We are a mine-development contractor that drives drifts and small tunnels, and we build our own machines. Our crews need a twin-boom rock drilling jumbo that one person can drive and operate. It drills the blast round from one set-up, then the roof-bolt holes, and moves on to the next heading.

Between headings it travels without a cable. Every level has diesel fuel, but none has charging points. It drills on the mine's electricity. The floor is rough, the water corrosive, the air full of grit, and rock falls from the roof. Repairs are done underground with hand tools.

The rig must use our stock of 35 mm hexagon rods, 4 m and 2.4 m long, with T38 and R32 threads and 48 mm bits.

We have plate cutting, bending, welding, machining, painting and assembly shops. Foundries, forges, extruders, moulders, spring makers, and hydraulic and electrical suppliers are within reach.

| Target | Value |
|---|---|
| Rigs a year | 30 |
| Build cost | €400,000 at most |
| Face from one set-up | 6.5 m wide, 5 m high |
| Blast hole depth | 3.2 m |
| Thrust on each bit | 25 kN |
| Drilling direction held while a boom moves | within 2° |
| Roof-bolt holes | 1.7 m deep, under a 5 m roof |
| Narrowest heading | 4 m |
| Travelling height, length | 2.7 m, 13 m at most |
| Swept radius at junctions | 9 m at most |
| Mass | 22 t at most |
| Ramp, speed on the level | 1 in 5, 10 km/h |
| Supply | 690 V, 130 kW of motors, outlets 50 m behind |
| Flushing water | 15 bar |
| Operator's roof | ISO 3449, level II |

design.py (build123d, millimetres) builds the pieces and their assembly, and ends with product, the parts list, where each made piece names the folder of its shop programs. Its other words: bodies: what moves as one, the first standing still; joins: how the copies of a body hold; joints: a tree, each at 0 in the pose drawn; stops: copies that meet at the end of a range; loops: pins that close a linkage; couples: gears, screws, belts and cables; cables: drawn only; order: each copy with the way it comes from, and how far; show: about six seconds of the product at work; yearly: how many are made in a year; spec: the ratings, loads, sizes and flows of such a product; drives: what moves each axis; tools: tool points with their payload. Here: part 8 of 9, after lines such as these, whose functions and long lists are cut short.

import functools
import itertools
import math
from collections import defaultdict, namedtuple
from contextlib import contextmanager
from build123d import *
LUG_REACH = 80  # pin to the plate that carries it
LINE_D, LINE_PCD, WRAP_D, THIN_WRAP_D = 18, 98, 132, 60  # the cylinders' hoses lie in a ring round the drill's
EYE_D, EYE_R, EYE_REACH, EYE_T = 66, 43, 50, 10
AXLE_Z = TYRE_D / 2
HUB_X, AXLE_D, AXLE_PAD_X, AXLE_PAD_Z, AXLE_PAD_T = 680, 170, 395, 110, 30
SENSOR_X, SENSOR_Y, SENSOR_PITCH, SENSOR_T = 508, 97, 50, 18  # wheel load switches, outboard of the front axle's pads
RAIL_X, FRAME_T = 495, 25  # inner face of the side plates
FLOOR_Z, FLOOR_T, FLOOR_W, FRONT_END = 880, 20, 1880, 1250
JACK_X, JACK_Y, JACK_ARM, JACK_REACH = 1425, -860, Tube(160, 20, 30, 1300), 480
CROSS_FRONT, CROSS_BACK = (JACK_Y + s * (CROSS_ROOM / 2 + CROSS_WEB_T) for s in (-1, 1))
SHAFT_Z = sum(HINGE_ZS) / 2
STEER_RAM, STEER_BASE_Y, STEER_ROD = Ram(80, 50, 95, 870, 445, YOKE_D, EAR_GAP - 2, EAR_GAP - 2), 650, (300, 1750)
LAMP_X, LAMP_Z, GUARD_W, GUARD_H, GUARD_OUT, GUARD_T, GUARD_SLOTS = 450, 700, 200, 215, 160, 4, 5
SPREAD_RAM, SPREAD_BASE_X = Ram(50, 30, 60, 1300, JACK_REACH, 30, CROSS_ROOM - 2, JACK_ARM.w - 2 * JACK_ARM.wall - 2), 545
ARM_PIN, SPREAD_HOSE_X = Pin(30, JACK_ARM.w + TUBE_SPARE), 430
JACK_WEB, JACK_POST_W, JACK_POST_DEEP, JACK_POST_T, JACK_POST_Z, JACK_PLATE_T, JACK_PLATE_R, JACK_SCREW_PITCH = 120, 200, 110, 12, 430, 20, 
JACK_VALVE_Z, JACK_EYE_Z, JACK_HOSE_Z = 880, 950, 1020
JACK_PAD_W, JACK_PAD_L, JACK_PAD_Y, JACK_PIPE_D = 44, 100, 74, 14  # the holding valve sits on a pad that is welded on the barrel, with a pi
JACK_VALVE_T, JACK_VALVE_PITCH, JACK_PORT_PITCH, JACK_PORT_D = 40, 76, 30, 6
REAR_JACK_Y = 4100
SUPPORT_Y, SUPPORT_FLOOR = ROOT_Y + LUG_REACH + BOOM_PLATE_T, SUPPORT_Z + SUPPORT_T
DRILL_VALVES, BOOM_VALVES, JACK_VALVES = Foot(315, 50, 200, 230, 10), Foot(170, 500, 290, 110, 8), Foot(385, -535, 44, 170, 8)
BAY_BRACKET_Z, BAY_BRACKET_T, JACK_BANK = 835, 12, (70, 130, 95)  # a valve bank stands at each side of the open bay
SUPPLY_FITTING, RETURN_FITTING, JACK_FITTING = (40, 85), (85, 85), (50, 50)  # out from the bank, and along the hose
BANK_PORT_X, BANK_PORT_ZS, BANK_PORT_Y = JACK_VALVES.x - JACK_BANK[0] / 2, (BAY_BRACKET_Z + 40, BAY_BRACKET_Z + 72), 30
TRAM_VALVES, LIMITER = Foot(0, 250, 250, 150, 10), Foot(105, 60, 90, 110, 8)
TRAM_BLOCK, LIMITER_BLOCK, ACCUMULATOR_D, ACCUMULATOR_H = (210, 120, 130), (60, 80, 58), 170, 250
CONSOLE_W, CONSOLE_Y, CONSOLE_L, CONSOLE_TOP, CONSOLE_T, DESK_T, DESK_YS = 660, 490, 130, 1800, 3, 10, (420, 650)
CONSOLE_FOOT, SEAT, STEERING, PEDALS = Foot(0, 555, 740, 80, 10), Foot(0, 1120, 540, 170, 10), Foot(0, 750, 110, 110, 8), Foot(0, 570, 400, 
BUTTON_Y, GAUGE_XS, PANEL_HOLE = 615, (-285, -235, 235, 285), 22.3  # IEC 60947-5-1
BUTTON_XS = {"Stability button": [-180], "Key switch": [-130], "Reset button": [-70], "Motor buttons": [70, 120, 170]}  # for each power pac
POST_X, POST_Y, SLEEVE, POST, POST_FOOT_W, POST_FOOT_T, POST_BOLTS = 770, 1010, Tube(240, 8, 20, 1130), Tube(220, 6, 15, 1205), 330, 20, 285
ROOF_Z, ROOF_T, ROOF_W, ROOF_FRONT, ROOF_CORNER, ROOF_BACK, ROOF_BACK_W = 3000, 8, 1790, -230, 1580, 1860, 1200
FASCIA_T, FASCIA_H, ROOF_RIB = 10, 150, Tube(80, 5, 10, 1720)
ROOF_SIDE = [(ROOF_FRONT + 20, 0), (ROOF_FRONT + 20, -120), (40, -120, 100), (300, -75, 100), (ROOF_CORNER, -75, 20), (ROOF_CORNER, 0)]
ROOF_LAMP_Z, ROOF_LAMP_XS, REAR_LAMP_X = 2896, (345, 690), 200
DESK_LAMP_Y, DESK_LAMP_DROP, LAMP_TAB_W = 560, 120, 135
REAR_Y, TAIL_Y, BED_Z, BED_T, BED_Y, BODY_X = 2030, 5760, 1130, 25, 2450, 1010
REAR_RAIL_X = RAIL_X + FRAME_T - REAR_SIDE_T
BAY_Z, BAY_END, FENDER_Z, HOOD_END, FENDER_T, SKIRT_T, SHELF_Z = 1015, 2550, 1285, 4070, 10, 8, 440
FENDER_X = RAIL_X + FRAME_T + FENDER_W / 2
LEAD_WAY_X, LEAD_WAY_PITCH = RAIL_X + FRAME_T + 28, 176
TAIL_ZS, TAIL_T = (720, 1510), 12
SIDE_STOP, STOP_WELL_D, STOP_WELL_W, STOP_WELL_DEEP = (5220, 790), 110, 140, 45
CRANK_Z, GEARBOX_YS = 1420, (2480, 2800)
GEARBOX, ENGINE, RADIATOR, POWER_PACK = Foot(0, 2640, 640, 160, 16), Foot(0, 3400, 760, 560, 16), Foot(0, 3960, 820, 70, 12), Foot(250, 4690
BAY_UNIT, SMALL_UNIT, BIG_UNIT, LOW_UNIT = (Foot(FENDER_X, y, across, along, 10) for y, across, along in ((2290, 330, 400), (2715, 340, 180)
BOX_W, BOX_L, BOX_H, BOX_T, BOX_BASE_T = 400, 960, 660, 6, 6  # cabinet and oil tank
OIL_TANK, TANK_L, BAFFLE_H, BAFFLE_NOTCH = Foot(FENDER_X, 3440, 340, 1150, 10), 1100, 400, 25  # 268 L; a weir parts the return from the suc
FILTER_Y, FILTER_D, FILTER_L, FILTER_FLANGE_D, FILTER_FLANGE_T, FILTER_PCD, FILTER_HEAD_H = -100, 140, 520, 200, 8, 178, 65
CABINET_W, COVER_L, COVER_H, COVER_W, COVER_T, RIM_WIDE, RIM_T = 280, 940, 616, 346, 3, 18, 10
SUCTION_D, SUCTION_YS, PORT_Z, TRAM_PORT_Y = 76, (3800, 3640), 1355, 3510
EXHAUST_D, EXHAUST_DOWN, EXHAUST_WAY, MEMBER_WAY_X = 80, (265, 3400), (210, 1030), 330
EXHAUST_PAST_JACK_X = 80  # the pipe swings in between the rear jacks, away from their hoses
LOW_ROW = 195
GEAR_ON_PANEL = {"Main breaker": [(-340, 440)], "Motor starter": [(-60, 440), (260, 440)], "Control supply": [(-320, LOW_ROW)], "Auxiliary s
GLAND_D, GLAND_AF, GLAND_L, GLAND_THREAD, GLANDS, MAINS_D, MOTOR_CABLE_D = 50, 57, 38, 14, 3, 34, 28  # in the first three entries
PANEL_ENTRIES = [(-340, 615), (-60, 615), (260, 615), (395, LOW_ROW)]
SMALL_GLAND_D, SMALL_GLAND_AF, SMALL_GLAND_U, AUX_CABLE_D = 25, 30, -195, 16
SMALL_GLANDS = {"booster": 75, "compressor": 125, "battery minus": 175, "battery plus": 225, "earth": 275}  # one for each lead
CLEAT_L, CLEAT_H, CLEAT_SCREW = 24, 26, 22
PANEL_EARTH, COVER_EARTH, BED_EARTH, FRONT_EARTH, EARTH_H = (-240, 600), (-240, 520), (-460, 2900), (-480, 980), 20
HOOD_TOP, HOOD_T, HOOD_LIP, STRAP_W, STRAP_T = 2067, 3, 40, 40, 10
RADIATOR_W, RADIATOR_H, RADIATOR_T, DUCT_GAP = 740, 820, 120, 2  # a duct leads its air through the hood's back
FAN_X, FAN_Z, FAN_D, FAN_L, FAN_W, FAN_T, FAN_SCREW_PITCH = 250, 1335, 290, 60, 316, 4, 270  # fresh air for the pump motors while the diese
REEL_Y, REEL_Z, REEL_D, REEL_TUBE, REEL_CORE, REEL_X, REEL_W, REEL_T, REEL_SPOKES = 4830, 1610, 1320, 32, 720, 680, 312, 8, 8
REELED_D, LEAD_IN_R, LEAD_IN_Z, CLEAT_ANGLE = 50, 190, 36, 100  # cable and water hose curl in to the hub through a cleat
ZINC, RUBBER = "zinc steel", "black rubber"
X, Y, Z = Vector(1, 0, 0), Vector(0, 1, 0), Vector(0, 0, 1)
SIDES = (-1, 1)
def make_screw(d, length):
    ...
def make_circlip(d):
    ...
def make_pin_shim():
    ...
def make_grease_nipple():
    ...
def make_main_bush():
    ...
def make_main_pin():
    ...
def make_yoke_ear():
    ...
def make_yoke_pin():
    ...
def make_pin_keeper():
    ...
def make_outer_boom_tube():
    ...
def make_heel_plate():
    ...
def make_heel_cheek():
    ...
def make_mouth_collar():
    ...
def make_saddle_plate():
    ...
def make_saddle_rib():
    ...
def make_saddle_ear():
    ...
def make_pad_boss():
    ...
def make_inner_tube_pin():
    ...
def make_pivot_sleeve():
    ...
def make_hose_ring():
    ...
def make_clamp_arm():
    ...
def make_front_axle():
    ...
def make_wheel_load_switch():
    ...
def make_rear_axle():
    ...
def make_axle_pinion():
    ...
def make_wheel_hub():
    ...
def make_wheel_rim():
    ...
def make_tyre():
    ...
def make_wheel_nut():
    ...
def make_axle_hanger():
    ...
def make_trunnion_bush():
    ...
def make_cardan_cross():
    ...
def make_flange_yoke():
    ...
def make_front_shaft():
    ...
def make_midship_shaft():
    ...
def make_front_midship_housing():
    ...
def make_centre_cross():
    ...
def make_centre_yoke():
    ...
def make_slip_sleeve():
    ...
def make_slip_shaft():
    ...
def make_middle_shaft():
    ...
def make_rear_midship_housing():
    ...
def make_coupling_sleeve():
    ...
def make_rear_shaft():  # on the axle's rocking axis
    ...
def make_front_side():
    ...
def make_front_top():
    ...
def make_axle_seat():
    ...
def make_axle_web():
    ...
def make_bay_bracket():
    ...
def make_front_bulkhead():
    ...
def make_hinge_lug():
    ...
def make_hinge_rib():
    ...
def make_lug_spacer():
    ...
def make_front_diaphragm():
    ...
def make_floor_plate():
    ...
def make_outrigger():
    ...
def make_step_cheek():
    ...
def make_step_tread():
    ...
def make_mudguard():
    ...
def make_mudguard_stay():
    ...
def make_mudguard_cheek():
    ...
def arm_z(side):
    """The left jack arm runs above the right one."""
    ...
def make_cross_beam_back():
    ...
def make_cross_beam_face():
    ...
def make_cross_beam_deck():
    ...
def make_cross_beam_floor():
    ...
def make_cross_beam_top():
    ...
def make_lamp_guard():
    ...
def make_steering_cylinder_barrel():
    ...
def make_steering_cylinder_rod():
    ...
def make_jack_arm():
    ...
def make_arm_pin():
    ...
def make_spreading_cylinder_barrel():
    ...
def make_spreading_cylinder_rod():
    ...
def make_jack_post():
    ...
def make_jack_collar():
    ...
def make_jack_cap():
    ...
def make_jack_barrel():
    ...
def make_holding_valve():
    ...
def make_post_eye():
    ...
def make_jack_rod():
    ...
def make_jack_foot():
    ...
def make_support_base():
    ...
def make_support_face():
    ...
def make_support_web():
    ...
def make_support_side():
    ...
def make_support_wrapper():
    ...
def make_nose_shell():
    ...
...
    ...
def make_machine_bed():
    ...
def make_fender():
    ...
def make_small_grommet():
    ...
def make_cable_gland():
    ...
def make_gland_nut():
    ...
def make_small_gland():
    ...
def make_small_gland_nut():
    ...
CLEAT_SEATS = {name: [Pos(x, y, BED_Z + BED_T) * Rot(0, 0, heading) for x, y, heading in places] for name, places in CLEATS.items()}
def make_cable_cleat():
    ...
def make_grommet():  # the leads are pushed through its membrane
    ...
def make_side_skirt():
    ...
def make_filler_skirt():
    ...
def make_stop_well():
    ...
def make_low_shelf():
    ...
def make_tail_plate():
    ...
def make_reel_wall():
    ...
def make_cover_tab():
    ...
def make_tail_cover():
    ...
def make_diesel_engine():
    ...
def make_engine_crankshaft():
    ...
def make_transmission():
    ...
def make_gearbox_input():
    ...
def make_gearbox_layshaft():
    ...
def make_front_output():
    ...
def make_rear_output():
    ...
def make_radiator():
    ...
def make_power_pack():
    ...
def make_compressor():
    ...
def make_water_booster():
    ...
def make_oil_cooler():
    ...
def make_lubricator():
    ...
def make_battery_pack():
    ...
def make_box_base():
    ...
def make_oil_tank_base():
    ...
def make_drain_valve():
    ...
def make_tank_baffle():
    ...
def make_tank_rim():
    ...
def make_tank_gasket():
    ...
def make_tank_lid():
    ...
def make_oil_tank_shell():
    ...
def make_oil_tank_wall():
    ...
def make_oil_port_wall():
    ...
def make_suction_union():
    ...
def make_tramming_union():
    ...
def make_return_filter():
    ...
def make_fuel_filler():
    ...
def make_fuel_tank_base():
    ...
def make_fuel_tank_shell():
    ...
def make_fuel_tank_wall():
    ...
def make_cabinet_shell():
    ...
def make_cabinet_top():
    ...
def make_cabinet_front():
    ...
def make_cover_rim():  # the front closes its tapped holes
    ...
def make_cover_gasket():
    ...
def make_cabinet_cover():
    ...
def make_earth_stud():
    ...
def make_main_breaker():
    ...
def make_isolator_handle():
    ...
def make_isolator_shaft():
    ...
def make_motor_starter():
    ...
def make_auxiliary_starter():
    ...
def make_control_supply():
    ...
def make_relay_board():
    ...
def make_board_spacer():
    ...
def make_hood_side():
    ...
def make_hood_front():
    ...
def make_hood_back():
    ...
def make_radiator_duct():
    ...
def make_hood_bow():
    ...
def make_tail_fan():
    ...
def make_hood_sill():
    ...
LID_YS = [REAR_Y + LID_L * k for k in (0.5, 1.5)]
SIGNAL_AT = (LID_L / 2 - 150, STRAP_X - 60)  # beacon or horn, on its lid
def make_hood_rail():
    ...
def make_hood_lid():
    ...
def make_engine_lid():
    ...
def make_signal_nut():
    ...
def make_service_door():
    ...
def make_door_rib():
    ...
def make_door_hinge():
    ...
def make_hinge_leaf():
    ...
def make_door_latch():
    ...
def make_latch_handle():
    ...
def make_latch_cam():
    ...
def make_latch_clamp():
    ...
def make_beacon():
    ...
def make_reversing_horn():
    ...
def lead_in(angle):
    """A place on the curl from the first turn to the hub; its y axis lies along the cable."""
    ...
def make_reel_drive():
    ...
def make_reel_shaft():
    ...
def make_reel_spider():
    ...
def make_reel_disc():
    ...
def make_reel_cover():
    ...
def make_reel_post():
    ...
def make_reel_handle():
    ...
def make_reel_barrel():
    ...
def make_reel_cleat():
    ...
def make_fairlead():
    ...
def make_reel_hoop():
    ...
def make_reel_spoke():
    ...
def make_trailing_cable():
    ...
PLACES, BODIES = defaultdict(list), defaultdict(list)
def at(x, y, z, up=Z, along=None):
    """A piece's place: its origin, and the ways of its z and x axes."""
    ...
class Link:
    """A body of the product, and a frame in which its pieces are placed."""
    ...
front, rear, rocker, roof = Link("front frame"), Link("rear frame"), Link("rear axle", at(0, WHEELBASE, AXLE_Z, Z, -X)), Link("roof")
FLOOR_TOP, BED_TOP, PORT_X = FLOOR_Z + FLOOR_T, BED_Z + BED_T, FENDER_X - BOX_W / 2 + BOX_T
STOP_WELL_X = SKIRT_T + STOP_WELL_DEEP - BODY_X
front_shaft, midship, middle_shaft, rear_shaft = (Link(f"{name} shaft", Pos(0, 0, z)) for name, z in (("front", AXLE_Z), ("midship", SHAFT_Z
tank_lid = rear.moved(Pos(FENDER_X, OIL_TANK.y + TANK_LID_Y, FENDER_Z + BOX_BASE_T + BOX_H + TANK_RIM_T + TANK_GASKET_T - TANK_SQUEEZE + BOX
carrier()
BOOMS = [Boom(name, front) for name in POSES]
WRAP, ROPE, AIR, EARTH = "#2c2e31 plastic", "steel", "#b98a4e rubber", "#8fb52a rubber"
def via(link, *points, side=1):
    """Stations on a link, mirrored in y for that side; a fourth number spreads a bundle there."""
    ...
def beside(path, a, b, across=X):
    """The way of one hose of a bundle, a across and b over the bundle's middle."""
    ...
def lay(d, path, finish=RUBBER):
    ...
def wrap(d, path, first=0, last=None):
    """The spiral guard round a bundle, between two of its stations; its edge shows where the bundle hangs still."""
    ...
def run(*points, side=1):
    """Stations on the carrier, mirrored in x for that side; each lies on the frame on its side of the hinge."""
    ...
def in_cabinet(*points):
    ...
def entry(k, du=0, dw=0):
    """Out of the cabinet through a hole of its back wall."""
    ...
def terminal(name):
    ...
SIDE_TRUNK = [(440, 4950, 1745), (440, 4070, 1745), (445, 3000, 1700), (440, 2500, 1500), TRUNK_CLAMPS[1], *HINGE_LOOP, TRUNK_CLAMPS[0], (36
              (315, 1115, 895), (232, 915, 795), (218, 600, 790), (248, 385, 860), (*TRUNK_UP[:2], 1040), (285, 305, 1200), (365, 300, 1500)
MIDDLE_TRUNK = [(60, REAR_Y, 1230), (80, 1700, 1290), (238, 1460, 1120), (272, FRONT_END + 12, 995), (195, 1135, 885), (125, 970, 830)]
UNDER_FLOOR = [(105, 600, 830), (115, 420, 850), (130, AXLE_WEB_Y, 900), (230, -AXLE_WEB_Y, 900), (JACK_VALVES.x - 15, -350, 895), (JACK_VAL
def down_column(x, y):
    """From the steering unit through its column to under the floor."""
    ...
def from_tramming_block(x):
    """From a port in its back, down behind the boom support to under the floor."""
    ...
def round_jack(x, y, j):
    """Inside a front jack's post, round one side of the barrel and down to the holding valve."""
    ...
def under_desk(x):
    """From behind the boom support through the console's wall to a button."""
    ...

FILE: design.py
def carrier_hoses(s):
    on = functools.partial(run, side=s)
    barrel, arm = (Link(f"{'left' if s < 0 else 'right'} {part}") for part in ("steering cylinder barrel", "jack arm"))
    trunk = lambda a, b: beside(on(*SIDE_TRUNK), a * s, b)
    into_block = lambda x, z: on((x, DRILL_VALVES.y + 170, z - 15), (x, DRILL_VALVES.y + 90, z))
    over = lambda *points: run(*points) * (s < 0)
    lay(36, on((250, 5300, 1525), (270, 5270, 1650)) + trunk(-22, -20) + into_block(345, 1885))  # percussion pump
    lay(30, on((250, 5540, 1485), (270, 5500, 1620), (380, 5250, 1730)) + trunk(-30, 16) + into_block(330, 1945))  # rotation and positioning pump
    lay(44, run((624, 2715, 1745 - 45 * s), (530, 2700, 1735 - 55 * s)) + over((-330, 2690, 1720)) + trunk(22, -20)[3:] + into_block(400, 1885))  # return to the cooler
    lay(30, run((676, 2290, 1425 - 25 * s), (560, 2270, 1415 - 25 * s)) + over((0, 2230, 1400), (-340, 2190, 1290)) + trunk(2, 22)[4:] + into_block(370, 1945))  # water
    lay(16, run((-636, 2715, 1590 + 25 * s), (-540, 2690, 1590 + 35 * s)) + run((0, 2640, 1690), (380, 2620, 1600)) * (s > 0) + trunk(30, 14)[3:] + into_block(405, 1945), AIR)
    pump, cooler = run((-20, 2310, 1420), (-30, 2200, 1340)), run((335, RADIATOR.y - RADIATOR_T / 2, 1520), (385, EXHAUST_DOWN[1], 1490), (340, 3000, 1510), (250, 2420, 1450), (100, 2180, 1300))
    lay(22, (pump if s < 0 else cooler) + beside(on(*MIDDLE_TRUNK), 0, -22) + on((85, 820, 780), (72, 540, 800)) + from_tramming_block(s * 70)[::-1])  # from the tramming pump; back to the radiator
    lay(LINE_D, from_tramming_block(s * 42) + on((40, 520, 835), (25, 665, 820)) + down_column(s * 11, -26)[::-1])  # steering unit: supply and return
    lay(12, from_tramming_block(s * 20) + on((20, 505, 845), (20, PEDALS.y - 5, FLOOR_Z - 15), (20, PEDALS.y, FLOOR_TOP)))  # brake valve: from the accumulator, and its dump line
    bank_end = lambda y, z: on((360 + y / 2, 350, z + 25), (375 + y / 2, BOOM_VALVES.y - 60 + y, z), (BOOM_VALVES.x + 125, BOOM_VALVES.y + y, z))
    lay(LINE_D, on((TRAM_BLOCK[0] / 2, TRAM_VALVES.y, 1150), (170, 265, 1220), (240, 290, 1600), (320, 290, 1790)) + bank_end(25, 1835))  # the booms move on the diesel too
    lay(8, on((LIMITER.x + LIMITER_BLOCK[0] / 2, LIMITER.y, 1860), (DRILL_VALVES.x - 120, LIMITER.y, 1860)))  # the thrust limiter vents the feed's reducing valve
    lay(8, on((LIMITER.x - 20, LIMITER.y + LIMITER_BLOCK[1] / 2, 1845), (60, 330, 1830), (55, BOOM_VALVES.y - 50, 1822)))  # and that of the feed extension
    button = BUTTON_XS["Stability button"][0]
    lay(7, on((BOOM_VALVES.x - 125, BOOM_VALVES.y, 1860), (20, 440, 1850), (20, 385, 1760)) + run((button + 30, 430, 1670)) + under_desk(button)[1:])  # the bank's dump valve
    wrap(WRAP_D, on(*SIDE_TRUNK), 4, 11)  # burst sleeves, where the hoses pass behind the seat
    wrap(THIN_WRAP_D + 12, on(*MIDDLE_TRUNK), 0, 4)
    lay(20, on((275, DRILL_VALVES.y + 90, 1960), (300, 240, 1950)) + bank_end(25, 1875))  # pilot lines of the drill's levers, in one sheath
    for x in GAUGE_XS[2:]:
        lay(6, on((x, BUTTON_Y, CONSOLE_TOP - 14), (x, BUTTON_Y - 30, 1715), (x, 440, 1700), (x - 20, 280, 1840)) + into_block(x - 15, 1885))
    lay(48, run((-180, 3700, 1560 + 170 * s), (-290, 3770, 1560 + 230 * s), (-310, RADIATOR.y - 60, 1560 + 260 * s)))  # coolant
    for j in SIDES:
        lay(14, beside(on(*MIDDLE_TRUNK, *UNDER_FLOOR), 8 * j, 20)[::-1] +  # reel motor
            on(*[(x + 8 * j, y, z) for x, y, z in ((300, 2400, 1320), (375, 3000, 1620), (398, 4070, 1680), (398, 4650, 1680))], (430, REEL_Y + 20 * j, 1670), (RAIL_X + FRAME_T, REEL_Y + 10 + 20 * j, REEL_Z + 58)))
        lay(22, on((225 + 14 * j, DRILL_VALVES.y + 90, 1930 + 20 * j), (270 + 14 * j, 250, 1910 + 20 * j)) + bank_end(-20, 1855 + 20 * j))  # to the boom valves, and back to the cooler
        port = STEER_BASE_Y + 350 + 220 * j
        x = RAIL_X - LUG_REACH - 37 - 23 * j - STEER_RAM.tube / 2
        lay(16, down_column(s * 36, 9 * j) + on((85, STEERING.y + 40 + 50 * j, 745)) + via(barrel, (s * (225 - 15 * j), port - 50 - 40 * j, SHAFT_Z - 30), (s * x, port, SHAFT_Z)))  # steering cylinders, crossed
        x, y = JACK_X - JACK_WEB + 8 - EYE_REACH, JACK_Y + 11 * j
        port_x, port_y, port_z = BANK_PORT_X - JACK_FITTING[0], JACK_VALVES.y + j * BANK_PORT_Y, BANK_PORT_ZS[0] - JACK_FITTING[1]
        lay(LINE_D, on((port_x, port_y, port_z), (port_x, port_y - 3, port_z - 25), (port_x + 10 * j, -625, 735 - 12 * j), (port_x + 10 * j, -735, 850), (295 + 10 * j, -850, 875),
                       (290 + 10 * j, -985, 850), (295 + 11 * j, -1015, 690), (390, -1020, 510 + 12 * j), (660, -1010, 450 + 12 * j)) +
            via(arm, *[(s * u, v, w) for u, v, w in ((1030, -995, 600 + 14 * j), (x - 25, y - 70, 850), (x, y, JACK_EYE_Z), (x + 45, y, JACK_HOSE_Z - 3), *round_jack(JACK_X, JACK_Y, j))]))
        z = arm_z(-s) + 11 * j
        lay(LINE_D, on((JACK_VALVES.x + 12 * j, JACK_VALVES.y - JACK_BANK[1] / 2, 885), (JACK_VALVES.x + 10 + 12 * j, -662, 855), (SPREAD_HOSE_X - 20 + 12 * j, -670, z + 55),
                       (SPREAD_HOSE_X - 15, CROSS_BACK + 35, z), (SPREAD_HOSE_X, CROSS_BACK - 10, z), (SPREAD_BASE_X - 58, JACK_Y + 30, z)))
        reach, rise = SUPPLY_FITTING if j < 0 else RETURN_FITTING
        x, z = BANK_PORT_X - reach, BANK_PORT_ZS[1] + rise
        lay(LINE_D, on((x, port_y, z), (x, port_y, z + 50), (275 - 10 * j, -450, 1200), (250 - 10 * j, SUPPORT_Y, 1275), (160 - 10 * j, -40, 1200),  # jack valves: supply and return
                       (70 - 12 * j, 110, SUPPORT_FLOOR + 70), (70 - 12 * j, TRAM_VALVES.y - TRAM_BLOCK[1] / 2, SUPPORT_FLOOR + 70)))
        lay(LINE_D, beside(on(*MIDDLE_TRUNK, *UNDER_FLOOR), 10 * j, 0)[::-1] +
            on(*[(x + 10 * j, y, z) for x, y, z in ((270, 2350, 1060), *[(MEMBER_WAY_X, y, 1030) for y in (2700, 3000, 3600)], (280, REAR_JACK_Y - 150, 1025), (268, REAR_JACK_Y - 20, 995),
                                                        (REAR_RAIL_X - JACK_WEB - JACK_PAD_Y - JACK_VALVE_T / 2, REAR_JACK_Y, JACK_VALVE_Z + JACK_PAD_L / 2))]))
        y = POST_Y + 11 * j
        lay(LINE_D, beside(on(*UNDER_FLOOR), 10 * j + 45 * s, 0)[:1:-1] +
            on((290 - 10 * j, 500, 858), (345 - 10 * j, y - 160, 858), (420, y - 20, 840), (RAIL_X + FRAME_T, y, FLOOR_Z - 70), (POST_X - 85, y, 840), (POST_X - 60, y, 960), (POST_X - 30, y, 1080)))


def carrier_supplies():
    turns = [k / 12 for k in range(12 * 22)]  # 60 m of water hose in four layers
    wound = [Vector(REEL_CORE / 2 + 34 + 46 * max(0, n / 5.5 - 0.5), 0, 27 + (REEL_W - 54) * abs((n / 5.5 + 1) % 2 - 1)).rotate(Axis.Z, 360 * n) for n in turns]
    curl = [lead_in(angle).position for angle in (165, 135, CLEAT_ANGLE, 75, 50, 25, 0)]
    for s, name, way in zip(SIDES, ("cable reel", "hose reel"), (curl[:-2], curl + wound[1:])):
        lay(REELED_D, via(Link(name, at(s * REEL_X, REEL_Y, REEL_Z, X * s)), *way))
    for s, y, up in zip(SIDES[::-1], SUCTION_YS, (0, 90)):  # 185 L/min to each power pack, at 1 m/s
        lay(SUCTION_D, run((PORT_X, y, PORT_Z), (PORT_X - 40, y, PORT_Z), (445 - up / 4, y + 120 + up / 3, PORT_Z + 10 + up), (440, 4040, 1370 + up), (340, 4155, 1390 + up), (120, 4160, 1460 + up),
                           (5, 4280, 1550 + up), (0, 4500, 1555 + up), (0, 5100, 1555 + up), (s * 20, 5300, 1450), (s * 145, 5380, 1410)))
    lay(EXHAUST_D, run((255, EXHAUST_DOWN[1], 1712), (*EXHAUST_DOWN, 1500), (*EXHAUST_DOWN, BED_TOP), (220, 3455, 1050),  # lagged flexible pipe
                       *[(EXHAUST_WAY[0], y, EXHAUST_WAY[1]) for y in (3545, 3590)], (EXHAUST_PAST_JACK_X, REAR_JACK_Y, EXHAUST_WAY[1]),
                       *[(EXHAUST_WAY[0], y, EXHAUST_WAY[1]) for y in (TAIL_Y - 200, TAIL_Y + 2 * TAIL_T)]), "steel")
    from_pedals = lambda x: run((x, PEDALS.y, FLOOR_TOP), (x, PEDALS.y, FLOOR_Z - 10))
    aft = lambda side: run((side * 70, 650, 800)) + beside(run(*MIDDLE_TRUNK, side=side), 24, 20)[::-1]
    lay(12, from_pedals(-12) + run((0, 480, 780), (0, 230, 745), (0, 175, AXLE_Z + 115)))  # it releases both axles' brakes
    lay(12, from_pedals(45) + aft(1) + run((270, 2350, 1085), *[(MEMBER_WAY_X, y, 1050) for y in (2700, 3000, 3070)]) + via(rocker, (-300, 30, 330), (-300, 0, AXLE_D / 2)))
    lay(8, from_pedals(-45) + aft(-1) + run((-260, 2450, 1330), (-290, 2950, 1560), (-180, 3200, 1600)))  # throttle cable
    filter_y, filter_z = OIL_TANK.y + FILTER_Y, tank_lid.point(0, 0, 35).Z
    for s in SIDES:  # from each shell of the cooler to the return filter
        lay(44, run(*[(FENDER_X + s * x, y, z) for x, y, z in ((72, 2715, 1857), (70, 2760, 1950), (60, 2880, 1988), (40, 3140, 1995), (28, filter_y - 64, filter_z))]))
        lay(22, run((-200, 2700, 1500 + 30 * s), (-290, 2760, 1500 + 30 * s), (-345, 3000, 1490 + 30 * s), (-340, RADIATOR.y - RADIATOR_T / 2, 1490 + 30 * s)))  # converter oil, out and back
    lay(22, run((330, RADIATOR.y - RADIATOR_T / 2, 1900), (370, 3780, 1930), (540, 3450, 2000), (FENDER_X - FILTER_D / 2, filter_y, filter_z)))  # the diesel's oil, cooled, to the filter
    lay(38, run((520, REEL_Y, REEL_Z + 20), (440, 4760, 1640), (435, 4650, 1640), (440, 4070, 1630), (490, 2900, 1450), (624, 2715, 1400)))  # hose reel to cooler
    lay(38, run((689, 2650, 1400), (700, 2540, 1380), (750, 2490, 1220), (FENDER_X, 2440, 1140)))  # cooler to booster
    lay(22, run((-721, 2420, 1600), (-696, 2655, 1600)), AIR)
    lay(30, run((PORT_X, TRAM_PORT_Y, PORT_Z), (PORT_X - 60, TRAM_PORT_Y, PORT_Z), (440, TRAM_PORT_Y - 100, PORT_Z), (380, 2880, 1340), (250, 2500, 1380), (75, 2400, CRANK_Z)))  # suction of the tramming pump
    x, y = LEAD_WAY_X, LOW_UNIT.y - LEAD_WAY_PITCH / 2
    for dy in (-7, 7):  # fuel, and its return
        lay(12, run((FENDER_X - 45, y + dy, 860), (x + 20, y + dy, 890), (x, y + dy, 995), (x, y + dy, 1150), (520, 2500, 1330 - dy), (330, 3000, 1480 - dy), (180, 3200, 1550 - dy)))


def carrier_leads():
    harness = lambda a: beside(run(*SIDE_TRUNK, side=-1), a, 44)[2:]
    forward = lambda dz: run((-540, 3650, 1480 + dz), (-500, 3300, 1600 + dz))
    main_gland = lambda k: in_cabinet(*[(*PANEL_ENTRIES[k], out) for out in (GLAND_THREAD, 10 - GLAND_L, -GLAND_L)])
    core = lambda u, at_gland, at_terminal, dw=0: in_cabinet((u + at_gland, 615 + dw, GLAND_THREAD), (u + (at_gland + at_terminal) / 2, 597 + dw, 65 + dw), (u + at_terminal, 530, 85 + 2 * dw))
    lay(MAINS_D, main_gland(0) + run((-455, 3160, 1880), (-440, 3800, 1630), (-440, 4070, 1630), (-425, 4600, 1640), (-425, 4740, 1640), (-520, REEL_Y, REEL_Z + 20)))
    for phase in (-1, 0, 1):  # the sheaths end in the glands
        lay(13, core(PANEL_ENTRIES[0][0], 9 * phase, 35 * phase))
    for k, (u, _) in enumerate(GEAR_ON_PANEL["Motor starter"]):
        for phase in (-1, 0, 1):
            out = 55 + 40 * k + 12 * phase
            lay(10, in_cabinet((-340 + 35 * phase, 350, out), (-305 + 35 * phase, 320, out), (-200, 318, out), (u - 35 + 35 * phase, 320, out), (u + 35 * phase, 350, out)))
            for j in SIDES:
                lay(8, core(u, 8 * phase, 48 * j + 25 * phase, 4 * j))
        lay(MOTOR_CABLE_D, main_gland(1 + k) + run((-465 - 10 * k, BIG_UNIT.y + u + 115, 1895), (-410 - 60 * k, 4070, 1815)) +
            run(*([(-330, 4200, 1800), (150, 4270, 1730), (250, 4440, 1685)] if k else [(-300, 4300, 1720), (-250, 4440, 1685)])))
    for u in (-320, -110):
        lay(16, in_cabinet((-405, 350, 30), (-385, 325, 26), (u - 20, 312, 26), (u, LOW_ROW + 90, 30)))
    small_gland = lambda name: in_cabinet(*[(SMALL_GLAND_U, SMALL_GLANDS[name], out) for out in (40, GLAND_THREAD, -GLAND_L, -GLAND_L - 15)])
    cleated = lambda name: [p for seat in CLEAT_SEATS[name] for p in sorted(via(rear.moved(seat), *[(u, 0, CLEAT_H / 2) for u in (-30, -14, 14, 30)]), key=lambda p: p.at.X - p.at.Y)]
    lay(AUX_CABLE_D, in_cabinet((-142, LOW_ROW - 50, 85)) + small_gland("compressor") + run((-505, 3125, 1330), (-495, 3085, 1200)) + cleated("compressor") +
        run((-497, 2600, 1205), (-560, 2450, 1310), (-691, 2350, 1360)))
    lay(AUX_CABLE_D, in_cabinet((-142, LOW_ROW - 80, 85)) + small_gland("booster") + run((-480, 3130, 1330), (-405, 2965, 1200)) + cleated("booster") +
        run((485, 2590, 1215), (560, 2400, 1560), (621, 2290, 1700)))
    stud = in_cabinet((*PANEL_EARTH, BOX_T + EARTH_H))
    bed, floor = run((*BED_EARTH, BED_TOP + EARTH_H)), run((FRONT_EARTH[0], FRONT_END + FRAME_T + EARTH_H, FRONT_EARTH[1]))
    lay(10, stud + in_cabinet((-285, 615, 58), (-335, 625, GLAND_THREAD)), EARTH)  # from the supply's earth cores; the motors' earth cores end here too
    lay(7, stud + in_cabinet((-220, 600, 140), (-200, 540, 220), (*COVER_EARTH, CABINET_W + BOX_T + RIM_T - EARTH_H)), EARTH)
    lay(9, stud + in_cabinet((-235, 560, 60), (-232, 370, 140), (-205, 290, 110)) + small_gland("earth") + run((-520, 3090, 1450), (-470, 2920, 1260)) + bed, EARTH)
    lay(9, bed + run((-455, 2800, 1300)) + harness(-28)[1:8] + run((-450, 1370, 1000)) + floor, EARTH)
    x = -LEAD_WAY_X
    for j in SIDES:
        y = LOW_UNIT.y + j * LEAD_WAY_PITCH / 2
        post = lambda dy: run((170 - FENDER_X, y, SHELF_Z + FENDER_T + 255), (x - 5, y + dy, 850), (x, y + dy, 1000), (x, y + dy, 1150), (-500, 2550, 1310 + dy + 15 * j))
        lay(16, post(8) + run((-370, 2950, 1400 + 15 * j), (-280, 3130, 1415 + 10 * j)), "red rubber" if j > 0 else RUBBER)  # starter
        lay(10, post(-8) + run((-520, 3080, 1480 + 25 * j)) + small_gland("battery plus" if j > 0 else "battery minus")[::-1] +
            in_cabinet((-215, LOW_ROW + 20 * j, 75), (-248, LOW_ROW + 20 * j, 85)), "red rubber" if j > 0 else RUBBER)
    out = lambda du, dw: in_cabinet((340 + du, LOW_ROW + dw, 85)) + entry(GLANDS, du, dw)
    lay(7, terminal("supply") + in_cabinet((50, 245, 150), (-270, 245, 168), (-320, 245, 134)))
    lay(7, terminal("starters") + in_cabinet((195, 295, 125), (220, 350, 125)))
    lay(7, in_cabinet((118, 440, 100), (82, 440, 100)))
    lay(7, in_cabinet((-30, 350, 125), (-35, 315, 122), (-45, LOW_ROW + 90, 90)))
    lay(7, terminal("side stop") + out(12, 0) + run((-455, 3900, 1500), (-455, 4300, 1555), (-455, 5100, 1555), (-455, 5490, 1385), (-505, 5585, 1382), (-560, 5615, 1372), (-620, 5600, 1250),
                                                    (-760, 5450, 830), (-860, *SIDE_STOP), (STOP_WELL_X + 45, *SIDE_STOP)))
    lay(7, terminal("engine") + out(-12, 12) + run((-420, 3600, 1500), (-180, 3450, 1560)))
    for s in SIDES:  # the tail fans run with either power pack
        lay(7, in_cabinet((320, 350, 125), (330, 280, 115)) + out(0, 6) + run((-470, 3900, 1540), (-468, 4300, 1580), (-468, 5100, 1580), (-400, 5450, 1560), (s * FAN_X - 60, 5660, 1530),
                                                                            (s * FAN_X, 5692, 1430), (s * FAN_X, TAIL_Y + TAIL_T - FAN_L, FAN_Z + 30)))
    lay(7, terminal("oil guard") + out(0, 12) + run((-530, 3790, 1600), (-480, 3790, 1950), (0, 3790, 2000), (560, 3560, 2010), (FENDER_X - 50, OIL_TANK.y + FILTER_Y + 50, 2020)))
    lay(7, terminal("tail stop") + out(12, 12) + run((-470, 3900, 1520), (-470, 4300, 1565), (-470, 5100, 1565), (-470, 5500, 1400), (-510, 5600, 1390), (-600, 5650, 1390), (-620, TAIL_Y - 45, 1390)))
    to_desk = lambda a, x: harness(a)[:-2] + under_desk(x)
    lay(7, terminal("console stop") + out(-12, -12) + forward(0) + to_desk(-14, 0))
    lay(7, terminal("reset") + out(-12, 0) + forward(-12) + to_desk(-21, *BUTTON_XS["Reset button"]))
    buttons = BUTTON_XS["Motor buttons"]
    lay(10, in_cabinet((350, 350, 125), (345, 280, 120)) + out(0, 0) + forward(48) + to_desk(-7, buttons[0]))  # three cores to each starter's buttons
    for a, b in itertools.pairwise(buttons):
        lay(6, run(*[(x, BUTTON_Y, CONSOLE_TOP - DESK_T - low) for x, low in ((a, 45), ((a + b) / 2, 58), (b, 45))]))
    lay(7, run((-280, 3200, 1415), (-380, 3130, 1520)) + to_desk(7, *BUTTON_XS["Key switch"]))  # the diesel's run and start solenoids
    lay(10, down_column(-18, -4) + run((-50, 690, 815)) + beside(run(*UNDER_FLOOR, side=-1), 20, -20))  # column switches
    selector = run((130, GEARBOX_YS[0] + 35, 1280))
    lay(7, down_column(18, -4) + run((55, 820, 810)) + beside(run(*MIDDLE_TRUNK), 27, 5)[::-1] + run((130, 2350, 1260)) + selector)  # gear selector
    lay(7, run((-520, REEL_Y - 30, REEL_Z - 25), (-465, REEL_Y - 90, 1585), (-470, 4070, 1590), (-450, 3000, 1560), (-340, 2440, 1260), (60, 2420, 1260)) + selector)  # the reel's end switch
    to_front = lambda a: harness(a)[:12] + beside(run(*UNDER_FLOOR, side=-1), a - 7, -20)[1:]
    lay(10, terminal("jack valves") + out(0, -12) + forward(12) + to_front(0))
    behind_bank = lambda s: run((JACK_VALVES.x - 20, JACK_VALVES.y + JACK_BANK[1] / 2, 920), (JACK_VALVES.x - 50, -370, 925), (150, -300, 915), side=s)
    lay(10, behind_bank(-1) + behind_bank(1)[::-1])  # on to the second bank
    switch = lambda s, dx: run((SENSOR_X + dx, SENSOR_Y + SENSOR_T, AXLE_Z), (SENSOR_X - 40, 170, AXLE_Z + dx), (330, 240, 620 + dx), side=s)  # both wheel load switches in series
    lay(7, beside(run(*UNDER_FLOOR), 24, -20)[:1:-1] + run((200, 290, 820)) + switch(1, 5)[::-1])
    lay(7, switch(1, -5) + run((0, 260, 780)) + switch(-1, -5)[::-1])
    lay(7, switch(-1, 5) + run((-170, 420, 820), (-160, 458, 900), (-160, 458, 1040)) + under_desk(*BUTTON_XS["Stability button"]))
    lamps = in_cabinet((-320, 145, 134), (-270, 125, 168), (200, 95, 130)) + out(12, -12)
    lay(10, lamps + forward(24) + to_front(14)[:-2] + run((-225, -450, 845), (-250, -680, 850), (-LAMP_X, -940, 855), (-LAMP_X - 120, -1000, 825), (-LAMP_X - 120, -1010, 730), (-LAMP_X - 65, -1010, LAMP_Z)))
    lay(7, run((65 - LAMP_X, -1010, LAMP_Z), (120 - LAMP_X, -985, 760), (-290, -972, 845), (-230, -945, 843), (230, -945, 843), (290, -972, 845), (LAMP_X - 120, -985, 760), (LAMP_X - 65, -1010, LAMP_Z)))
    for middle, over_cabinet in zip(LID_YS, ([(-880, y, 2015) for y in (3820, 3700, 3100, 2980)], [])):  # beacon and horn
        y = middle + SIGNAL_AT[0]
        lay(7, lamps + run((-535, 3860, 1560), (-545, 3900, 1900), (-620, 3900, 2010), (-800, 3900, 2015), *over_cabinet, (-890, y + 20, 2015), (-SIGNAL_AT[1], y, HOOD_TOP + HOOD_T - 12)))
    stud_y = ROOF_SIDE[0][0] + 4
    studs = sorted(s * x for s in SIDES for x in ROOF_LAMP_XS)
    lay(10, lamps + forward(36) + harness(26)[:9] + run((-370, 1110, 900), (-430, POST_Y + 15, 848), (-RAIL_X - FRAME_T, POST_Y, FLOOR_Z - 42), (-POST_X - 20, POST_Y, 840),
                                                        (-POST_X - 60, POST_Y, 950), (-POST_X - 60, POST_Y, 1100)) +
        via(roof, (-POST_X - 60, POST_Y, 2600), (-POST_X - 60, POST_Y, 2800), (-POST_X - 30, POST_Y, 2940), (-POST_X + 130, POST_Y, 2950), (-560, 900, 2900), (-560, 300, 2900), (studs[0], stud_y + 80, ROOF_LAMP_Z), (studs[0], stud_y, ROOF_LAMP_Z)))
    for a, b in zip(studs, studs[1:]):
        lay(7, via(roof, (a, stud_y, ROOF_LAMP_Z), (a + 40, stud_y + 45, ROOF_LAMP_Z), (b - 40, stud_y + 45, ROOF_LAMP_Z), (b, stud_y, ROOF_LAMP_Z)))
    lay(7, via(roof, (REAR_LAMP_X, ROOF_BACK - FASCIA_T - 14, ROOF_LAMP_Z - 10), (REAR_LAMP_X - 40, 1600, 2895), (20, 860, 2895), (0, DESK_LAMP_Y + 14, ROOF_Z - DESK_LAMP_DROP)))
    for s in SIDES:
        lay(7, via(roof, (s * ROOF_LAMP_XS[0], stud_y, ROOF_LAMP_Z), (s * 300, 300, 2905), (s * REAR_LAMP_X, 1600, 2900), (s * REAR_LAMP_X, ROOF_BACK - FASCIA_T - 14, ROOF_LAMP_Z - 10)))
        lay(7, lamps + run((-480, 3900, 1500), (-482, 4300, 1550), (-482, 5100, 1550), (-440, 5500, 1420)) + run((-330, 5640, 1505), (0, 5650, 1510), (330, 5640, 1505), (440, 5605, 1420)) * (s > 0) +
            run((510, 5600, 1402), (760, 5660, 1390), (800, TAIL_Y - 2, 1390), side=s))


for side in SIDES:
    carrier_hoses(side)
carrier_supplies()
carrier_leads()

SWEEP = {"left boom lift": -14, "left wrist pitch": 14, "left boom swing": 12, "left wrist yaw": -12, "left feed roll": 30, "left feed tilt": 4,
         "right boom lift": 14, "right wrist pitch": -14, "right boom swing": 10, "right wrist yaw": -10, "right feed roll": 30, "right feed tilt": 4,
         "left head hanger": -14, "right head hanger": -14, "left hub hanger": 30, "right hub hanger": -30}

if __name__ == "__main__":
    assembly = Compound(children=[
        *[place * make_front_bulkhead() for place in PLACES["Front bulkhead"]],  # Front bulkhead
        *[place * make_front_side() for place in PLACES["Front side"]],  # Front side
        *[place * make_hinge_lug() for place in PLACES["Hinge lug"]],  # Hinge lug
        *[place * make_yoke_ear() for place in PLACES["Yoke ear"]],  # Yoke ear
        *[place * make_pin_keeper() for place in PLACES["Pin keeper"]],  # Pin keeper
        *[place * make_lug_spacer() for place in PLACES["Lug spacer"]],  # Lug spacer
        *[place * make_hinge_rib() for place in PLACES["Hinge rib"]],  # Hinge rib
        *[place * make_clamp_arm() for place in PLACES["Clamp arm"]],  # Clamp arm
        *[place * make_lock_ear() for place in PLACES["Lock ear"]],  # Lock ear
        *[place * make_front_diaphragm() for place in PLACES["Front diaphragm"]],  # Front diaphragm
        *[place * make_axle_seat() for place in PLACES["Axle seat"]],  # Axle seat
        *[place * make_axle_web() for place in PLACES["Axle web"]],  # Axle web
        *[place * make_bay_bracket() for place in PLACES["Bay bracket"]],  # Bay bracket
        *[place * make_front_top() for place in PLACES["Front top"]],  # Front top
        *[place * make_floor_plate() for place in PLACES["Floor plate"]],  # Floor plate
        *[place * make_earth_stud() for place in PLACES["Earth stud"]],  # Earth stud
        *[place * make_seat_box() for place in PLACES["Seat box"]],  # Seat box
        *[place * make_seat_plate() for place in PLACES["Seat plate"]],  # Seat plate
        *[place * make_steering_column() for place in PLACES["Steering column"]],  # Steering column
        *[place * make_column_cap() for place in PLACES["Column cap"]],  # Column cap
        *[place * make_cross_beam_back() for place in PLACES["Cross beam back"]],  # Cross beam back
        *[place * make_cross_beam_deck() for place in PLACES["Cross beam deck"]],  # Cross beam deck
        *[place * make_cross_beam_floor() for place in PLACES["Cross beam floor"]],  # Cross beam floor
        *[place * make_cross_beam_top() for place in PLACES["Cross beam top"]],  # Cross beam top
        *[place * make_cross_beam_face() for place in PLACES["Cross beam face"]],  # Cross beam face
        *[place * make_lamp_guard() for place in PLACES["Lamp guard"]],  # Lamp guard
        *[place * make_outrigger() for place in PLACES["Outrigger"]],  # Outrigger
        *[place * make_step_cheek() for place in PLACES["Step cheek"]],  # Step cheek
        *[place * make_step_tread() for place in PLACES["Step tread"]],  # Step tread
        *[place * make_mudguard_cheek() for place in PLACES["Mudguard cheek"]],  # Mudguard cheek
        *[place * make_mudguard_stay() for place in PLACES["Mudguard stay"]],  # Mudguard stay
        *[place * make_mudguard() for place in PLACES["Mudguard"]],  # Mudguard
        *[place * make_screw(8, 20) for place in PLACES["Screw M8x20"]],  # Screw M8x20
        *[place * make_hose_ring() for place in PLACES["Hose ring"]],  # Hose ring
        *[place * make_screw(10, 25) for place in PLACES["Screw M10x25"]],  # Screw M10x25
        *[place * make_front_midship_housing() for place in PLACES["Front midship housing"]],  # Front midship housing
        *[place * make_midship_shaft() for place in PLACES["Midship shaft"]],  # Midship shaft
        *[place * make_cardan_cross() for place in PLACES["Cardan cross"]],  # Cardan cross
        *[place * make_front_shaft() for place in PLACES["Front shaft"]],  # Front shaft
        *[place * make_flange_yoke() for place in PLACES["Flange yoke"]],  # Flange yoke
        *[place * make_screw(12, 40) for place in PLACES["Screw M12x40"]],  # Screw M12x40
        *[place * make_axle_pinion() for place in PLACES["Axle pinion"]],  # Axle pinion
        *[place * make_wheel_hub() for place in PLACES["Wheel hub"]],  # Wheel hub
        *[place * make_front_axle() for place in PLACES["Front axle"]],  # Front axle
        *[place * make_wheel_load_switch() for place in PLACES["Wheel load switch"]],  # Wheel load switch
        *[place * make_screw(8, 30) for place in PLACES["Screw M8x30"]],  # Screw M8x30
        *[place * make_screw(20, 55) for place in PLACES["Screw M20x55"]],  # Screw M20x55
        *[place * make_screw(10, 30) for place in PLACES["Screw M10x30"]],  # Screw M10x30
        *[place * make_slip_sleeve() for place in PLACES["Slip sleeve"]],  # Slip sleeve
        *[place * make_slip_shaft() for place in PLACES["Slip shaft"]],  # Slip shaft
        *[place * make_centre_yoke() for place in PLACES["Centre yoke"]],  # Centre yoke
        *[place * make_centre_cross() for place in PLACES["Centre cross"]],  # Centre cross
        *[place * make_jack_arm() for place in PLACES["Jack arm"]],  # Jack arm
        *[place * make_jack_post() for place in PLACES["Jack post"]],  # Jack post
        *[place * make_jack_collar() for place in PLACES["Jack collar"]],  # Jack collar
        *[place * make_jack_cap() for place in PLACES["Jack cap"]],  # Jack cap
        *[place * make_post_eye() for place in PLACES["Post eye"]],  # Post eye
        *[place * make_jack_barrel() for place in PLACES["Jack barrel"]],  # Jack barrel
        *[place * make_jack_rod() for place in PLACES["Jack rod"]],  # Jack rod
        *[place * make_jack_foot() for place in PLACES["Jack foot"]],  # Jack foot
        *[place * make_screw(20, 70) for place in PLACES["Screw M20x70"]],  # Screw M20x70
        *[place * make_screw(16, 40) for place in PLACES["Screw M16x40"]],  # Screw M16x40
        *[place * make_holding_valve() for place in PLACES["Holding valve"]],  # Holding valve
        *[place * make_screw(8, 50) for place in PLACES["Screw M8x50"]],  # Screw M8x50
        *[place * make_spreading_cylinder_barrel() for place in PLACES["Spreading cylinder barrel"]],  # Spreading cylinder barrel

        *[place * make_spreading_cylinder_rod() for place in PLACES["Spreading cylinder rod"]],  # Spreading cylinder rod
        *[place * make_arm_pin() for place in PLACES["Arm pin"]],  # Arm pin
        *[place * make_pin_shim() for place in PLACES["Pin shim"]],  # Pin shim
        *[place * make_circlip(30) for place in PLACES["Circlip 30"]],  # Circlip 30
        *[place * make_inner_tube_pin() for place in PLACES["Inner tube pin"]],  # Inner tube pin
        *[place * make_flood_lamp() for place in PLACES["Flood lamp"]],  # Flood lamp
        *[place * make_flood_lens() for place in PLACES["Flood lens"]],  # Flood lens
        *[place * make_jack_valve_bank() for place in PLACES["Jack valve bank"]],  # Jack valve bank
        *[place * make_supply_fitting() for place in PLACES["Supply fitting"]],  # Supply fitting
        *[place * make_return_fitting() for place in PLACES["Return fitting"]],  # Return fitting
        *[place * make_jack_fitting() for place in PLACES["Jack fitting"]],  # Jack fitting
        *[place * make_support_base() for place in PLACES["Support base"]],  # Support base
        *[place * make_support_face() for place in PLACES["Support face"]],  # Support face
        *[place * make_nose_shell() for place in PLACES["Nose shell"]],  # Nose shell
        *[place * make_support_web() for place in PLACES["Support web"]],  # Support web
        *[place * make_support_wrapper() for place in PLACES["Support wrapper"]],  # Support wrapper
        *[place * make_support_side() for place in PLACES["Support side"]],  # Support side
        *[place * make_valve_shelf() for place in PLACES["Valve shelf"]],  # Valve shelf
        *[place * make_hose_bulkhead() for place in PLACES["Hose bulkhead"]],  # Hose bulkhead
        *[place * make_bulkhead_block() for place in PLACES["Bulkhead block"]],  # Bulkhead block
        *[place * make_hose_comb() for place in PLACES["Hose comb"]],  # Hose comb
        *[place * make_clamp_bar() for place in PLACES["Clamp bar"]],  # Clamp bar
        *[place * make_line_union() for place in PLACES["Line union"]],  # Line union
        *[place * make_screw(20, 60) for place in PLACES["Screw M20x60"]],  # Screw M20x60
        *[place * make_drill_valve_block() for place in PLACES["Drill valve block"]],  # Drill valve block
        *[place * make_thrust_limiter() for place in PLACES["Thrust limiter"]],  # Thrust limiter
        *[place * make_screw(8, 25) for place in PLACES["Screw M8x25"]],  # Screw M8x25
        *[place * make_tramming_valve_block() for place in PLACES["Tramming valve block"]],  # Tramming valve block
        *[place * make_pedal_unit() for place in PLACES["Pedal unit"]],  # Pedal unit
        *[place * make_operator_seat() for place in PLACES["Operator seat"]],  # Operator seat
        *[place * make_steering_unit() for place in PLACES["Steering unit"]],  # Steering unit
        *[place * make_console_shell() for place in PLACES["Console shell"]],  # Console shell
        *[place * make_console_desk() for place in PLACES["Console desk"]],  # Console desk
        *[place * make_console_foot() for place in PLACES["Console foot"]],  # Console foot
        *[place * make_boom_valve_bank() for place in PLACES["Boom valve bank"]],  # Boom valve bank
        *[place * make_stop_button() for place in PLACES["Stop button"]],  # Stop button
        *[place * make_stop_contacts() for place in PLACES["Stop contacts"]],  # Stop contacts
        *[place * make_stability_button() for place in PLACES["Stability button"]],  # Stability button
        *[place * make_contact_block() for place in PLACES["Contact block"]],  # Contact block
        *[place * make_key_switch() for place in PLACES["Key switch"]],  # Key switch
        *[place * make_reset_button() for place in PLACES["Reset button"]],  # Reset button
        *[place * make_motor_buttons() for place in PLACES["Motor buttons"]],  # Motor buttons
        *[place * make_pressure_gauge() for place in PLACES["Pressure gauge"]],  # Pressure gauge
        *[place * make_hose_shield() for place in PLACES["Hose shield"]],  # Hose shield
        *[place * make_screw(8, 16) for place in PLACES["Screw M8x16"]],  # Screw M8x16
        *[place * make_post_foot() for place in PLACES["Post foot"]],  # Post foot
        *[place * make_post_sleeve() for place in PLACES["Post sleeve"]],  # Post sleeve
        *[place * make_grab_handle() for place in PLACES["Grab handle"]],  # Grab handle
        *[place * make_sleeve_pad() for place in PLACES["Sleeve pad"]],  # Sleeve pad
        *[place * make_roof_plate() for place in PLACES["Roof plate"]],  # Roof plate
        *[place * make_roof_rib() for place in PLACES["Roof rib"]],  # Roof rib
        *[place * make_roof_side() for place in PLACES["Roof side"]],  # Roof side
        *[place * make_roof_fascia() for place in PLACES["Roof fascia"]],  # Roof fascia
        *[place * make_roof_back() for place in PLACES["Roof back"]],  # Roof back
        *[place * make_lamp_tab() for place in PLACES["Lamp tab"]],  # Lamp tab
        *[place * make_post_cap() for place in PLACES["Post cap"]],  # Post cap
        *[place * make_roof_post() for place in PLACES["Roof post"]],  # Roof post
        *[place * make_spot_lamp() for place in PLACES["Spot lamp"]],  # Spot lamp
        *[place * make_spot_lens() for place in PLACES["Spot lens"]],  # Spot lens
        *[place * make_roof_cylinder_barrel() for place in PLACES["Roof cylinder barrel"]],  # Roof cylinder barrel
        *[place * make_roof_cylinder_rod() for place in PLACES["Roof cylinder rod"]],  # Roof cylinder rod
        *[place * make_post_pin() for place in PLACES["Post pin"]],  # Post pin
        *[place * make_sleeve_pin() for place in PLACES["Sleeve pin"]],  # Sleeve pin
        *[place * make_wheel_rim() for place in PLACES["Wheel rim"]],  # Wheel rim
        *[place * make_tyre() for place in PLACES["Tyre"]],  # Tyre
        *[place * make_wheel_nut() for place in PLACES["Wheel nut"]],  # Wheel nut
        *[place * make_rear_bulkhead() for place in PLACES["Rear bulkhead"]],  # Rear bulkhead
        *[place * make_rear_side() for place in PLACES["Rear side"]],  # Rear side
        *[place * make_belly_plate() for place in PLACES["Belly plate"]],  # Belly plate
        *[place * make_hinge_tongue() for place in PLACES["Hinge tongue"]],  # Hinge tongue
        *[place * make_pivot_sleeve() for place in PLACES["Pivot sleeve"]],  # Pivot sleeve
        *[place * make_rear_diaphragm() for place in PLACES["Rear diaphragm"]],  # Rear diaphragm
        *[place * make_steering_ear() for place in PLACES["Steering ear"]],  # Steering ear
        *[place * make_cross_member() for place in PLACES["Cross member"]],  # Cross member
        *[place * make_member_tie() for place in PLACES["Member tie"]],  # Member tie
        *[place * make_machine_bed() for place in PLACES["Machine bed"]],  # Machine bed
        *[place * make_tail_plate() for place in PLACES["Tail plate"]],  # Tail plate
        *[place * make_reel_wall() for place in PLACES["Reel wall"]],  # Reel wall
        *[place * make_cover_tab() for place in PLACES["Cover tab"]],  # Cover tab
        *[place * make_low_shelf() for place in PLACES["Low shelf"]],  # Low shelf
        *[place * make_fender() for place in PLACES["Fender"]],  # Fender
        *[place * make_side_skirt() for place in PLACES["Side skirt"]],  # Side skirt
        *[place * make_stop_well() for place in PLACES["Stop well"]],  # Stop well
        *[place * make_filler_skirt() for place in PLACES["Filler skirt"]],  # Filler skirt
        *[place * make_small_grommet() for place in PLACES["Small grommet"]],  # Small grommet
        *[place * make_main_bush() for place in PLACES["Main bush"]],  # Main bush
        *[place * make_grease_nipple() for place in PLACES["Grease nipple"]],  # Grease nipple
        *[place * make_rear_axle() for place in PLACES["Rear axle"]],  # Rear axle
        *[place * make_axle_hanger() for place in PLACES["Axle hanger"]],  # Axle hanger
        *[place * make_trunnion_bush() for place in PLACES["Trunnion bush"]],  # Trunnion bush
        *[place * make_rear_output() for place in PLACES["Rear output"]],  # Rear output
        *[place * make_front_output() for place in PLACES["Front output"]],  # Front output
        *[place * make_gearbox_layshaft() for place in PLACES["Gearbox layshaft"]],  # Gearbox layshaft
        *[place * make_gearbox_input() for place in PLACES["Gearbox input"]],  # Gearbox input
        *[place * make_transmission() for place in PLACES["Transmission"]],  # Transmission
        *[place * make_rear_midship_housing() for place in PLACES["Rear midship housing"]],  # Rear midship housing
        *[place * make_middle_shaft() for place in PLACES["Middle shaft"]],  # Middle shaft
        *[place * make_coupling_sleeve() for place in PLACES["Coupling sleeve"]],  # Coupling sleeve
        *[place * make_rear_shaft() for place in PLACES["Rear shaft"]],  # Rear shaft
        *[place * make_diesel_engine() for place in PLACES["Diesel engine"]],  # Diesel engine
        *[place * make_engine_crankshaft() for place in PLACES["Engine crankshaft"]],  # Engine crankshaft
        *[place * make_cable_cleat() for place in PLACES["Cable cleat"]],  # Cable cleat
        *[place * make_screw(8, 40) for place in PLACES["Screw M8x40"]],  # Screw M8x40
        *[place * make_screw(8, 90) for place in PLACES["Screw M8x90"]],  # Screw M8x90
        *[place * make_lock_bar() for place in PLACES["Lock bar"]],  # Lock bar
        *[place * make_lock_pin() for place in PLACES["Lock pin"]],  # Lock pin
        *[place * make_radiator() for place in PLACES["Radiator"]],  # Radiator
        *[place * make_screw(12, 25) for place in PLACES["Screw M12x25"]],  # Screw M12x25
        *[place * make_power_pack() for place in PLACES["Power pack"]],  # Power pack
        *[place * make_screw(16, 45) for place in PLACES["Screw M16x45"]],  # Screw M16x45
        *[place * make_compressor() for place in PLACES["Compressor"]],  # Compressor
        *[place * make_lubricator() for place in PLACES["Lubricator"]],  # Lubricator
        *[place * make_water_booster() for place in PLACES["Water booster"]],  # Water booster
        *[place * make_oil_cooler() for place in PLACES["Oil cooler"]],  # Oil cooler
        *[place * make_battery_pack() for place in PLACES["Battery pack"]],  # Battery pack
        *[place * make_box_base() for place in PLACES["Box base"]],  # Box base
        *[place * make_cabinet_shell() for place in PLACES["Cabinet shell"]],  # Cabinet shell
        *[place * make_cabinet_top() for place in PLACES["Cabinet top"]],  # Cabinet top
        *[place * make_cabinet_front() for place in PLACES["Cabinet front"]],  # Cabinet front
        *[place * make_cover_rim() for place in PLACES["Cover rim"]],  # Cover rim
        *[place * make_cable_gland() for place in PLACES["Cable gland"]],  # Cable gland
        *[place * make_gland_nut() for place in PLACES["Gland nut"]],  # Gland nut
        *[place * make_small_gland() for place in PLACES["Small gland"]],  # Small gland
        *[place * make_small_gland_nut() for place in PLACES["Small gland nut"]],  # Small gland nut
        *[place * make_grommet() for place in PLACES["Grommet"]],  # Grommet
        *[place * make_main_breaker() for place in PLACES["Main breaker"]],  # Main breaker
        *[place * make_motor_starter() for place in PLACES["Motor starter"]],  # Motor starter
        *[place * make_control_supply() for place in PLACES["Control supply"]],  # Control supply
        *[place * make_auxiliary_starter() for place in PLACES["Auxiliary starter"]],  # Auxiliary starter
        *[place * make_screw(6, 10) for place in PLACES["Screw M6x10"]],  # Screw M6x10
        *[place * make_board_spacer() for place in PLACES["Board spacer"]],  # Board spacer
        *[place * make_relay_board() for place in PLACES["Relay board"]],  # Relay board
        *[place * make_screw(4, 8) for place in PLACES["Screw M4x8"]],  # Screw M4x8
        *[place * make_cover_gasket() for place in PLACES["Cover gasket"]],  # Cover gasket
        *[place * make_cabinet_cover() for place in PLACES["Cabinet cover"]],  # Cabinet cover
        *[place * make_isolator_handle() for place in PLACES["Isolator handle"]],  # Isolator handle
        *[place * make_isolator_shaft() for place in PLACES["Isolator shaft"]],  # Isolator shaft
        *[place * make_screw(6, 12) for place in PLACES["Screw M6x12"]],  # Screw M6x12
        *[place * make_screw(10, 20) for place in PLACES["Screw M10x20"]],  # Screw M10x20
        *[place * make_oil_tank_base() for place in PLACES["Oil tank base"]],  # Oil tank base
        *[place * make_drain_valve() for place in PLACES["Drain valve"]],  # Drain valve
        *[place * make_tank_baffle() for place in PLACES["Tank baffle"]],  # Tank baffle
        *[place * make_oil_tank_shell() for place in PLACES["Oil tank shell"]],  # Oil tank shell
        *[place * make_tank_rim() for place in PLACES["Tank rim"]],  # Tank rim
        *[place * make_oil_port_wall() for place in PLACES["Oil port wall"]],  # Oil port wall
        *[place * make_oil_tank_wall() for place in PLACES["Oil tank wall"]],  # Oil tank wall
        *[place * make_tramming_union() for place in PLACES["Tramming union"]],  # Tramming union
        *[place * make_suction_union() for place in PLACES["Suction union"]],  # Suction union
        *[place * make_tank_gasket() for place in PLACES["Tank gasket"]],  # Tank gasket
        *[place * make_tank_lid() for place in PLACES["Tank lid"]],  # Tank lid
        *[place * make_return_filter() for place in PLACES["Return filter"]],  # Return filter
        *[place * make_screw(6, 16) for place in PLACES["Screw M6x16"]],  # Screw M6x16
        *[place * make_fuel_tank_base() for place in PLACES["Fuel tank base"]],  # Fuel tank base
        *[place * make_fuel_tank_shell() for place in PLACES["Fuel tank shell"]],  # Fuel tank shell
        *[place * make_fuel_tank_wall() for place in PLACES["Fuel tank wall"]],  # Fuel tank wall
        *[place * make_fuel_filler() for place in PLACES["Fuel filler"]],  # Fuel filler
        *[place * make_hood_front() for place in PLACES["Hood front"]],  # Hood front
        *[place * make_hood_side() for place in PLACES["Hood side"]],  # Hood side
        *[place * make_hood_back() for place in PLACES["Hood back"]],  # Hood back
        *[place * make_radiator_duct() for place in PLACES["Radiator duct"]],  # Radiator duct
        *[place * make_hood_sill() for place in PLACES["Hood sill"]],  # Hood sill
        *[place * make_hood_rail() for place in PLACES["Hood rail"]],  # Hood rail
        *[place * make_hood_bow() for place in PLACES["Hood bow"]],  # Hood bow
        *[place * make_service_door() for place in PLACES["Service door"]],  # Service door
        *[place * make_door_hinge() for place in PLACES["Door hinge"]],  # Door hinge
        *[place * make_hinge_leaf() for place in PLACES["Hinge leaf"]],  # Hinge leaf
        *[place * make_door_rib() for place in PLACES["Door rib"]],  # Door rib
        *[place * make_latch_handle() for place in PLACES["Latch handle"]],  # Latch handle
        *[place * make_door_latch() for place in PLACES["Door latch"]],  # Door latch
        *[place * make_latch_clamp() for place in PLACES["Latch clamp"]],  # Latch clamp
        *[place * make_latch_cam() for place in PLACES["Latch cam"]],  # Latch cam
        *[place * make_hood_lid() for place in PLACES["Hood lid"]],  # Hood lid
        *[place * make_beacon() for place in PLACES["Beacon"]],  # Beacon
        *[place * make_signal_nut() for place in PLACES["Signal nut"]],  # Signal nut
        *[place * make_engine_lid() for place in PLACES["Engine lid"]],  # Engine lid
        *[place * make_reversing_horn() for place in PLACES["Reversing horn"]],  # Reversing horn
        *[place * make_tail_cover() for place in PLACES["Tail cover"]],  # Tail cover
        *[place * make_tail_fan() for place in PLACES["Tail fan"]],  # Tail fan
        *[place * make_fairlead() for place in PLACES["Fairlead"]],  # Fairlead
        *[place * make_reel_drive() for place in PLACES["Reel drive"]],  # Reel drive
        *[place * make_reel_shaft() for place in PLACES["Reel shaft"]],  # Reel shaft
        *[place * make_reel_barrel() for place in PLACES["Reel barrel"]],  # Reel barrel
        *[place * make_reel_spider() for place in PLACES["Reel spider"]],  # Reel spider
        *[place * make_reel_cleat() for place in PLACES["Reel cleat"]],  # Reel cleat
        *[place * make_reel_disc() for place in PLACES["Reel disc"]],  # Reel disc
        *[place * make_reel_hoop() for place in PLACES["Reel hoop"]],  # Reel hoop
        *[place * make_reel_spoke() for place in PLACES["Reel spoke"]],  # Reel spoke
        *[place * make_reel_post() for place in PLACES["Reel post"]],  # Reel post
        *[place * make_trailing_cable() for place in PLACES["Trailing cable"]],  # Trailing cable
        *[place * make_screw(16, 35) for place in PLACES["Screw M16x35"]],  # Screw M16x35
        *[place * make_reel_cover() for place in PLACES["Reel cover"]],  # Reel cover
        *[place * make_reel_handle() for place in PLACES["Reel handle"]],  # Reel handle
        *[place * make_main_pin() for place in PLACES["Main pin"]],  # Main pin
        *[place * make_steering_cylinder_barrel() for place in PLACES["Steering cylinder barrel"]],  # Steering cylinder barrel
        *[place * make_steering_cylinder_rod() for place in PLACES["Steering cylinder rod"]],  # Steering cylinder rod
        *[place * make_yoke_pin() for place in PLACES["Yoke pin"]],  # Yoke pin
        *[place * make_circlip(50) for place in PLACES["Circlip 50"]],  # Circlip 50
        *[place * make_outer_boom_tube() for place in PLACES["Outer boom tube"]],  # Outer boom tube
        *[place * make_heel_plate() for place in PLACES["Heel plate"]],  # Heel plate
        *[place * make_mouth_collar() for place in PLACES["Mouth collar"]],  # Mouth collar
        *[place * make_saddle_plate() for place in PLACES["Saddle plate"]],  # Saddle plate
        *[place * make_heel_cheek() for place in PLACES["Heel cheek"]],  # Heel cheek
        *[place * make_saddle_rib() for place in PLACES["Saddle rib"]],  # Saddle rib
        *[place * make_saddle_ear() for place in PLACES["Saddle ear"]],  # Saddle ear
        *[place * make_pad_boss() for place in PLACES["Pad boss"]],  # Pad boss
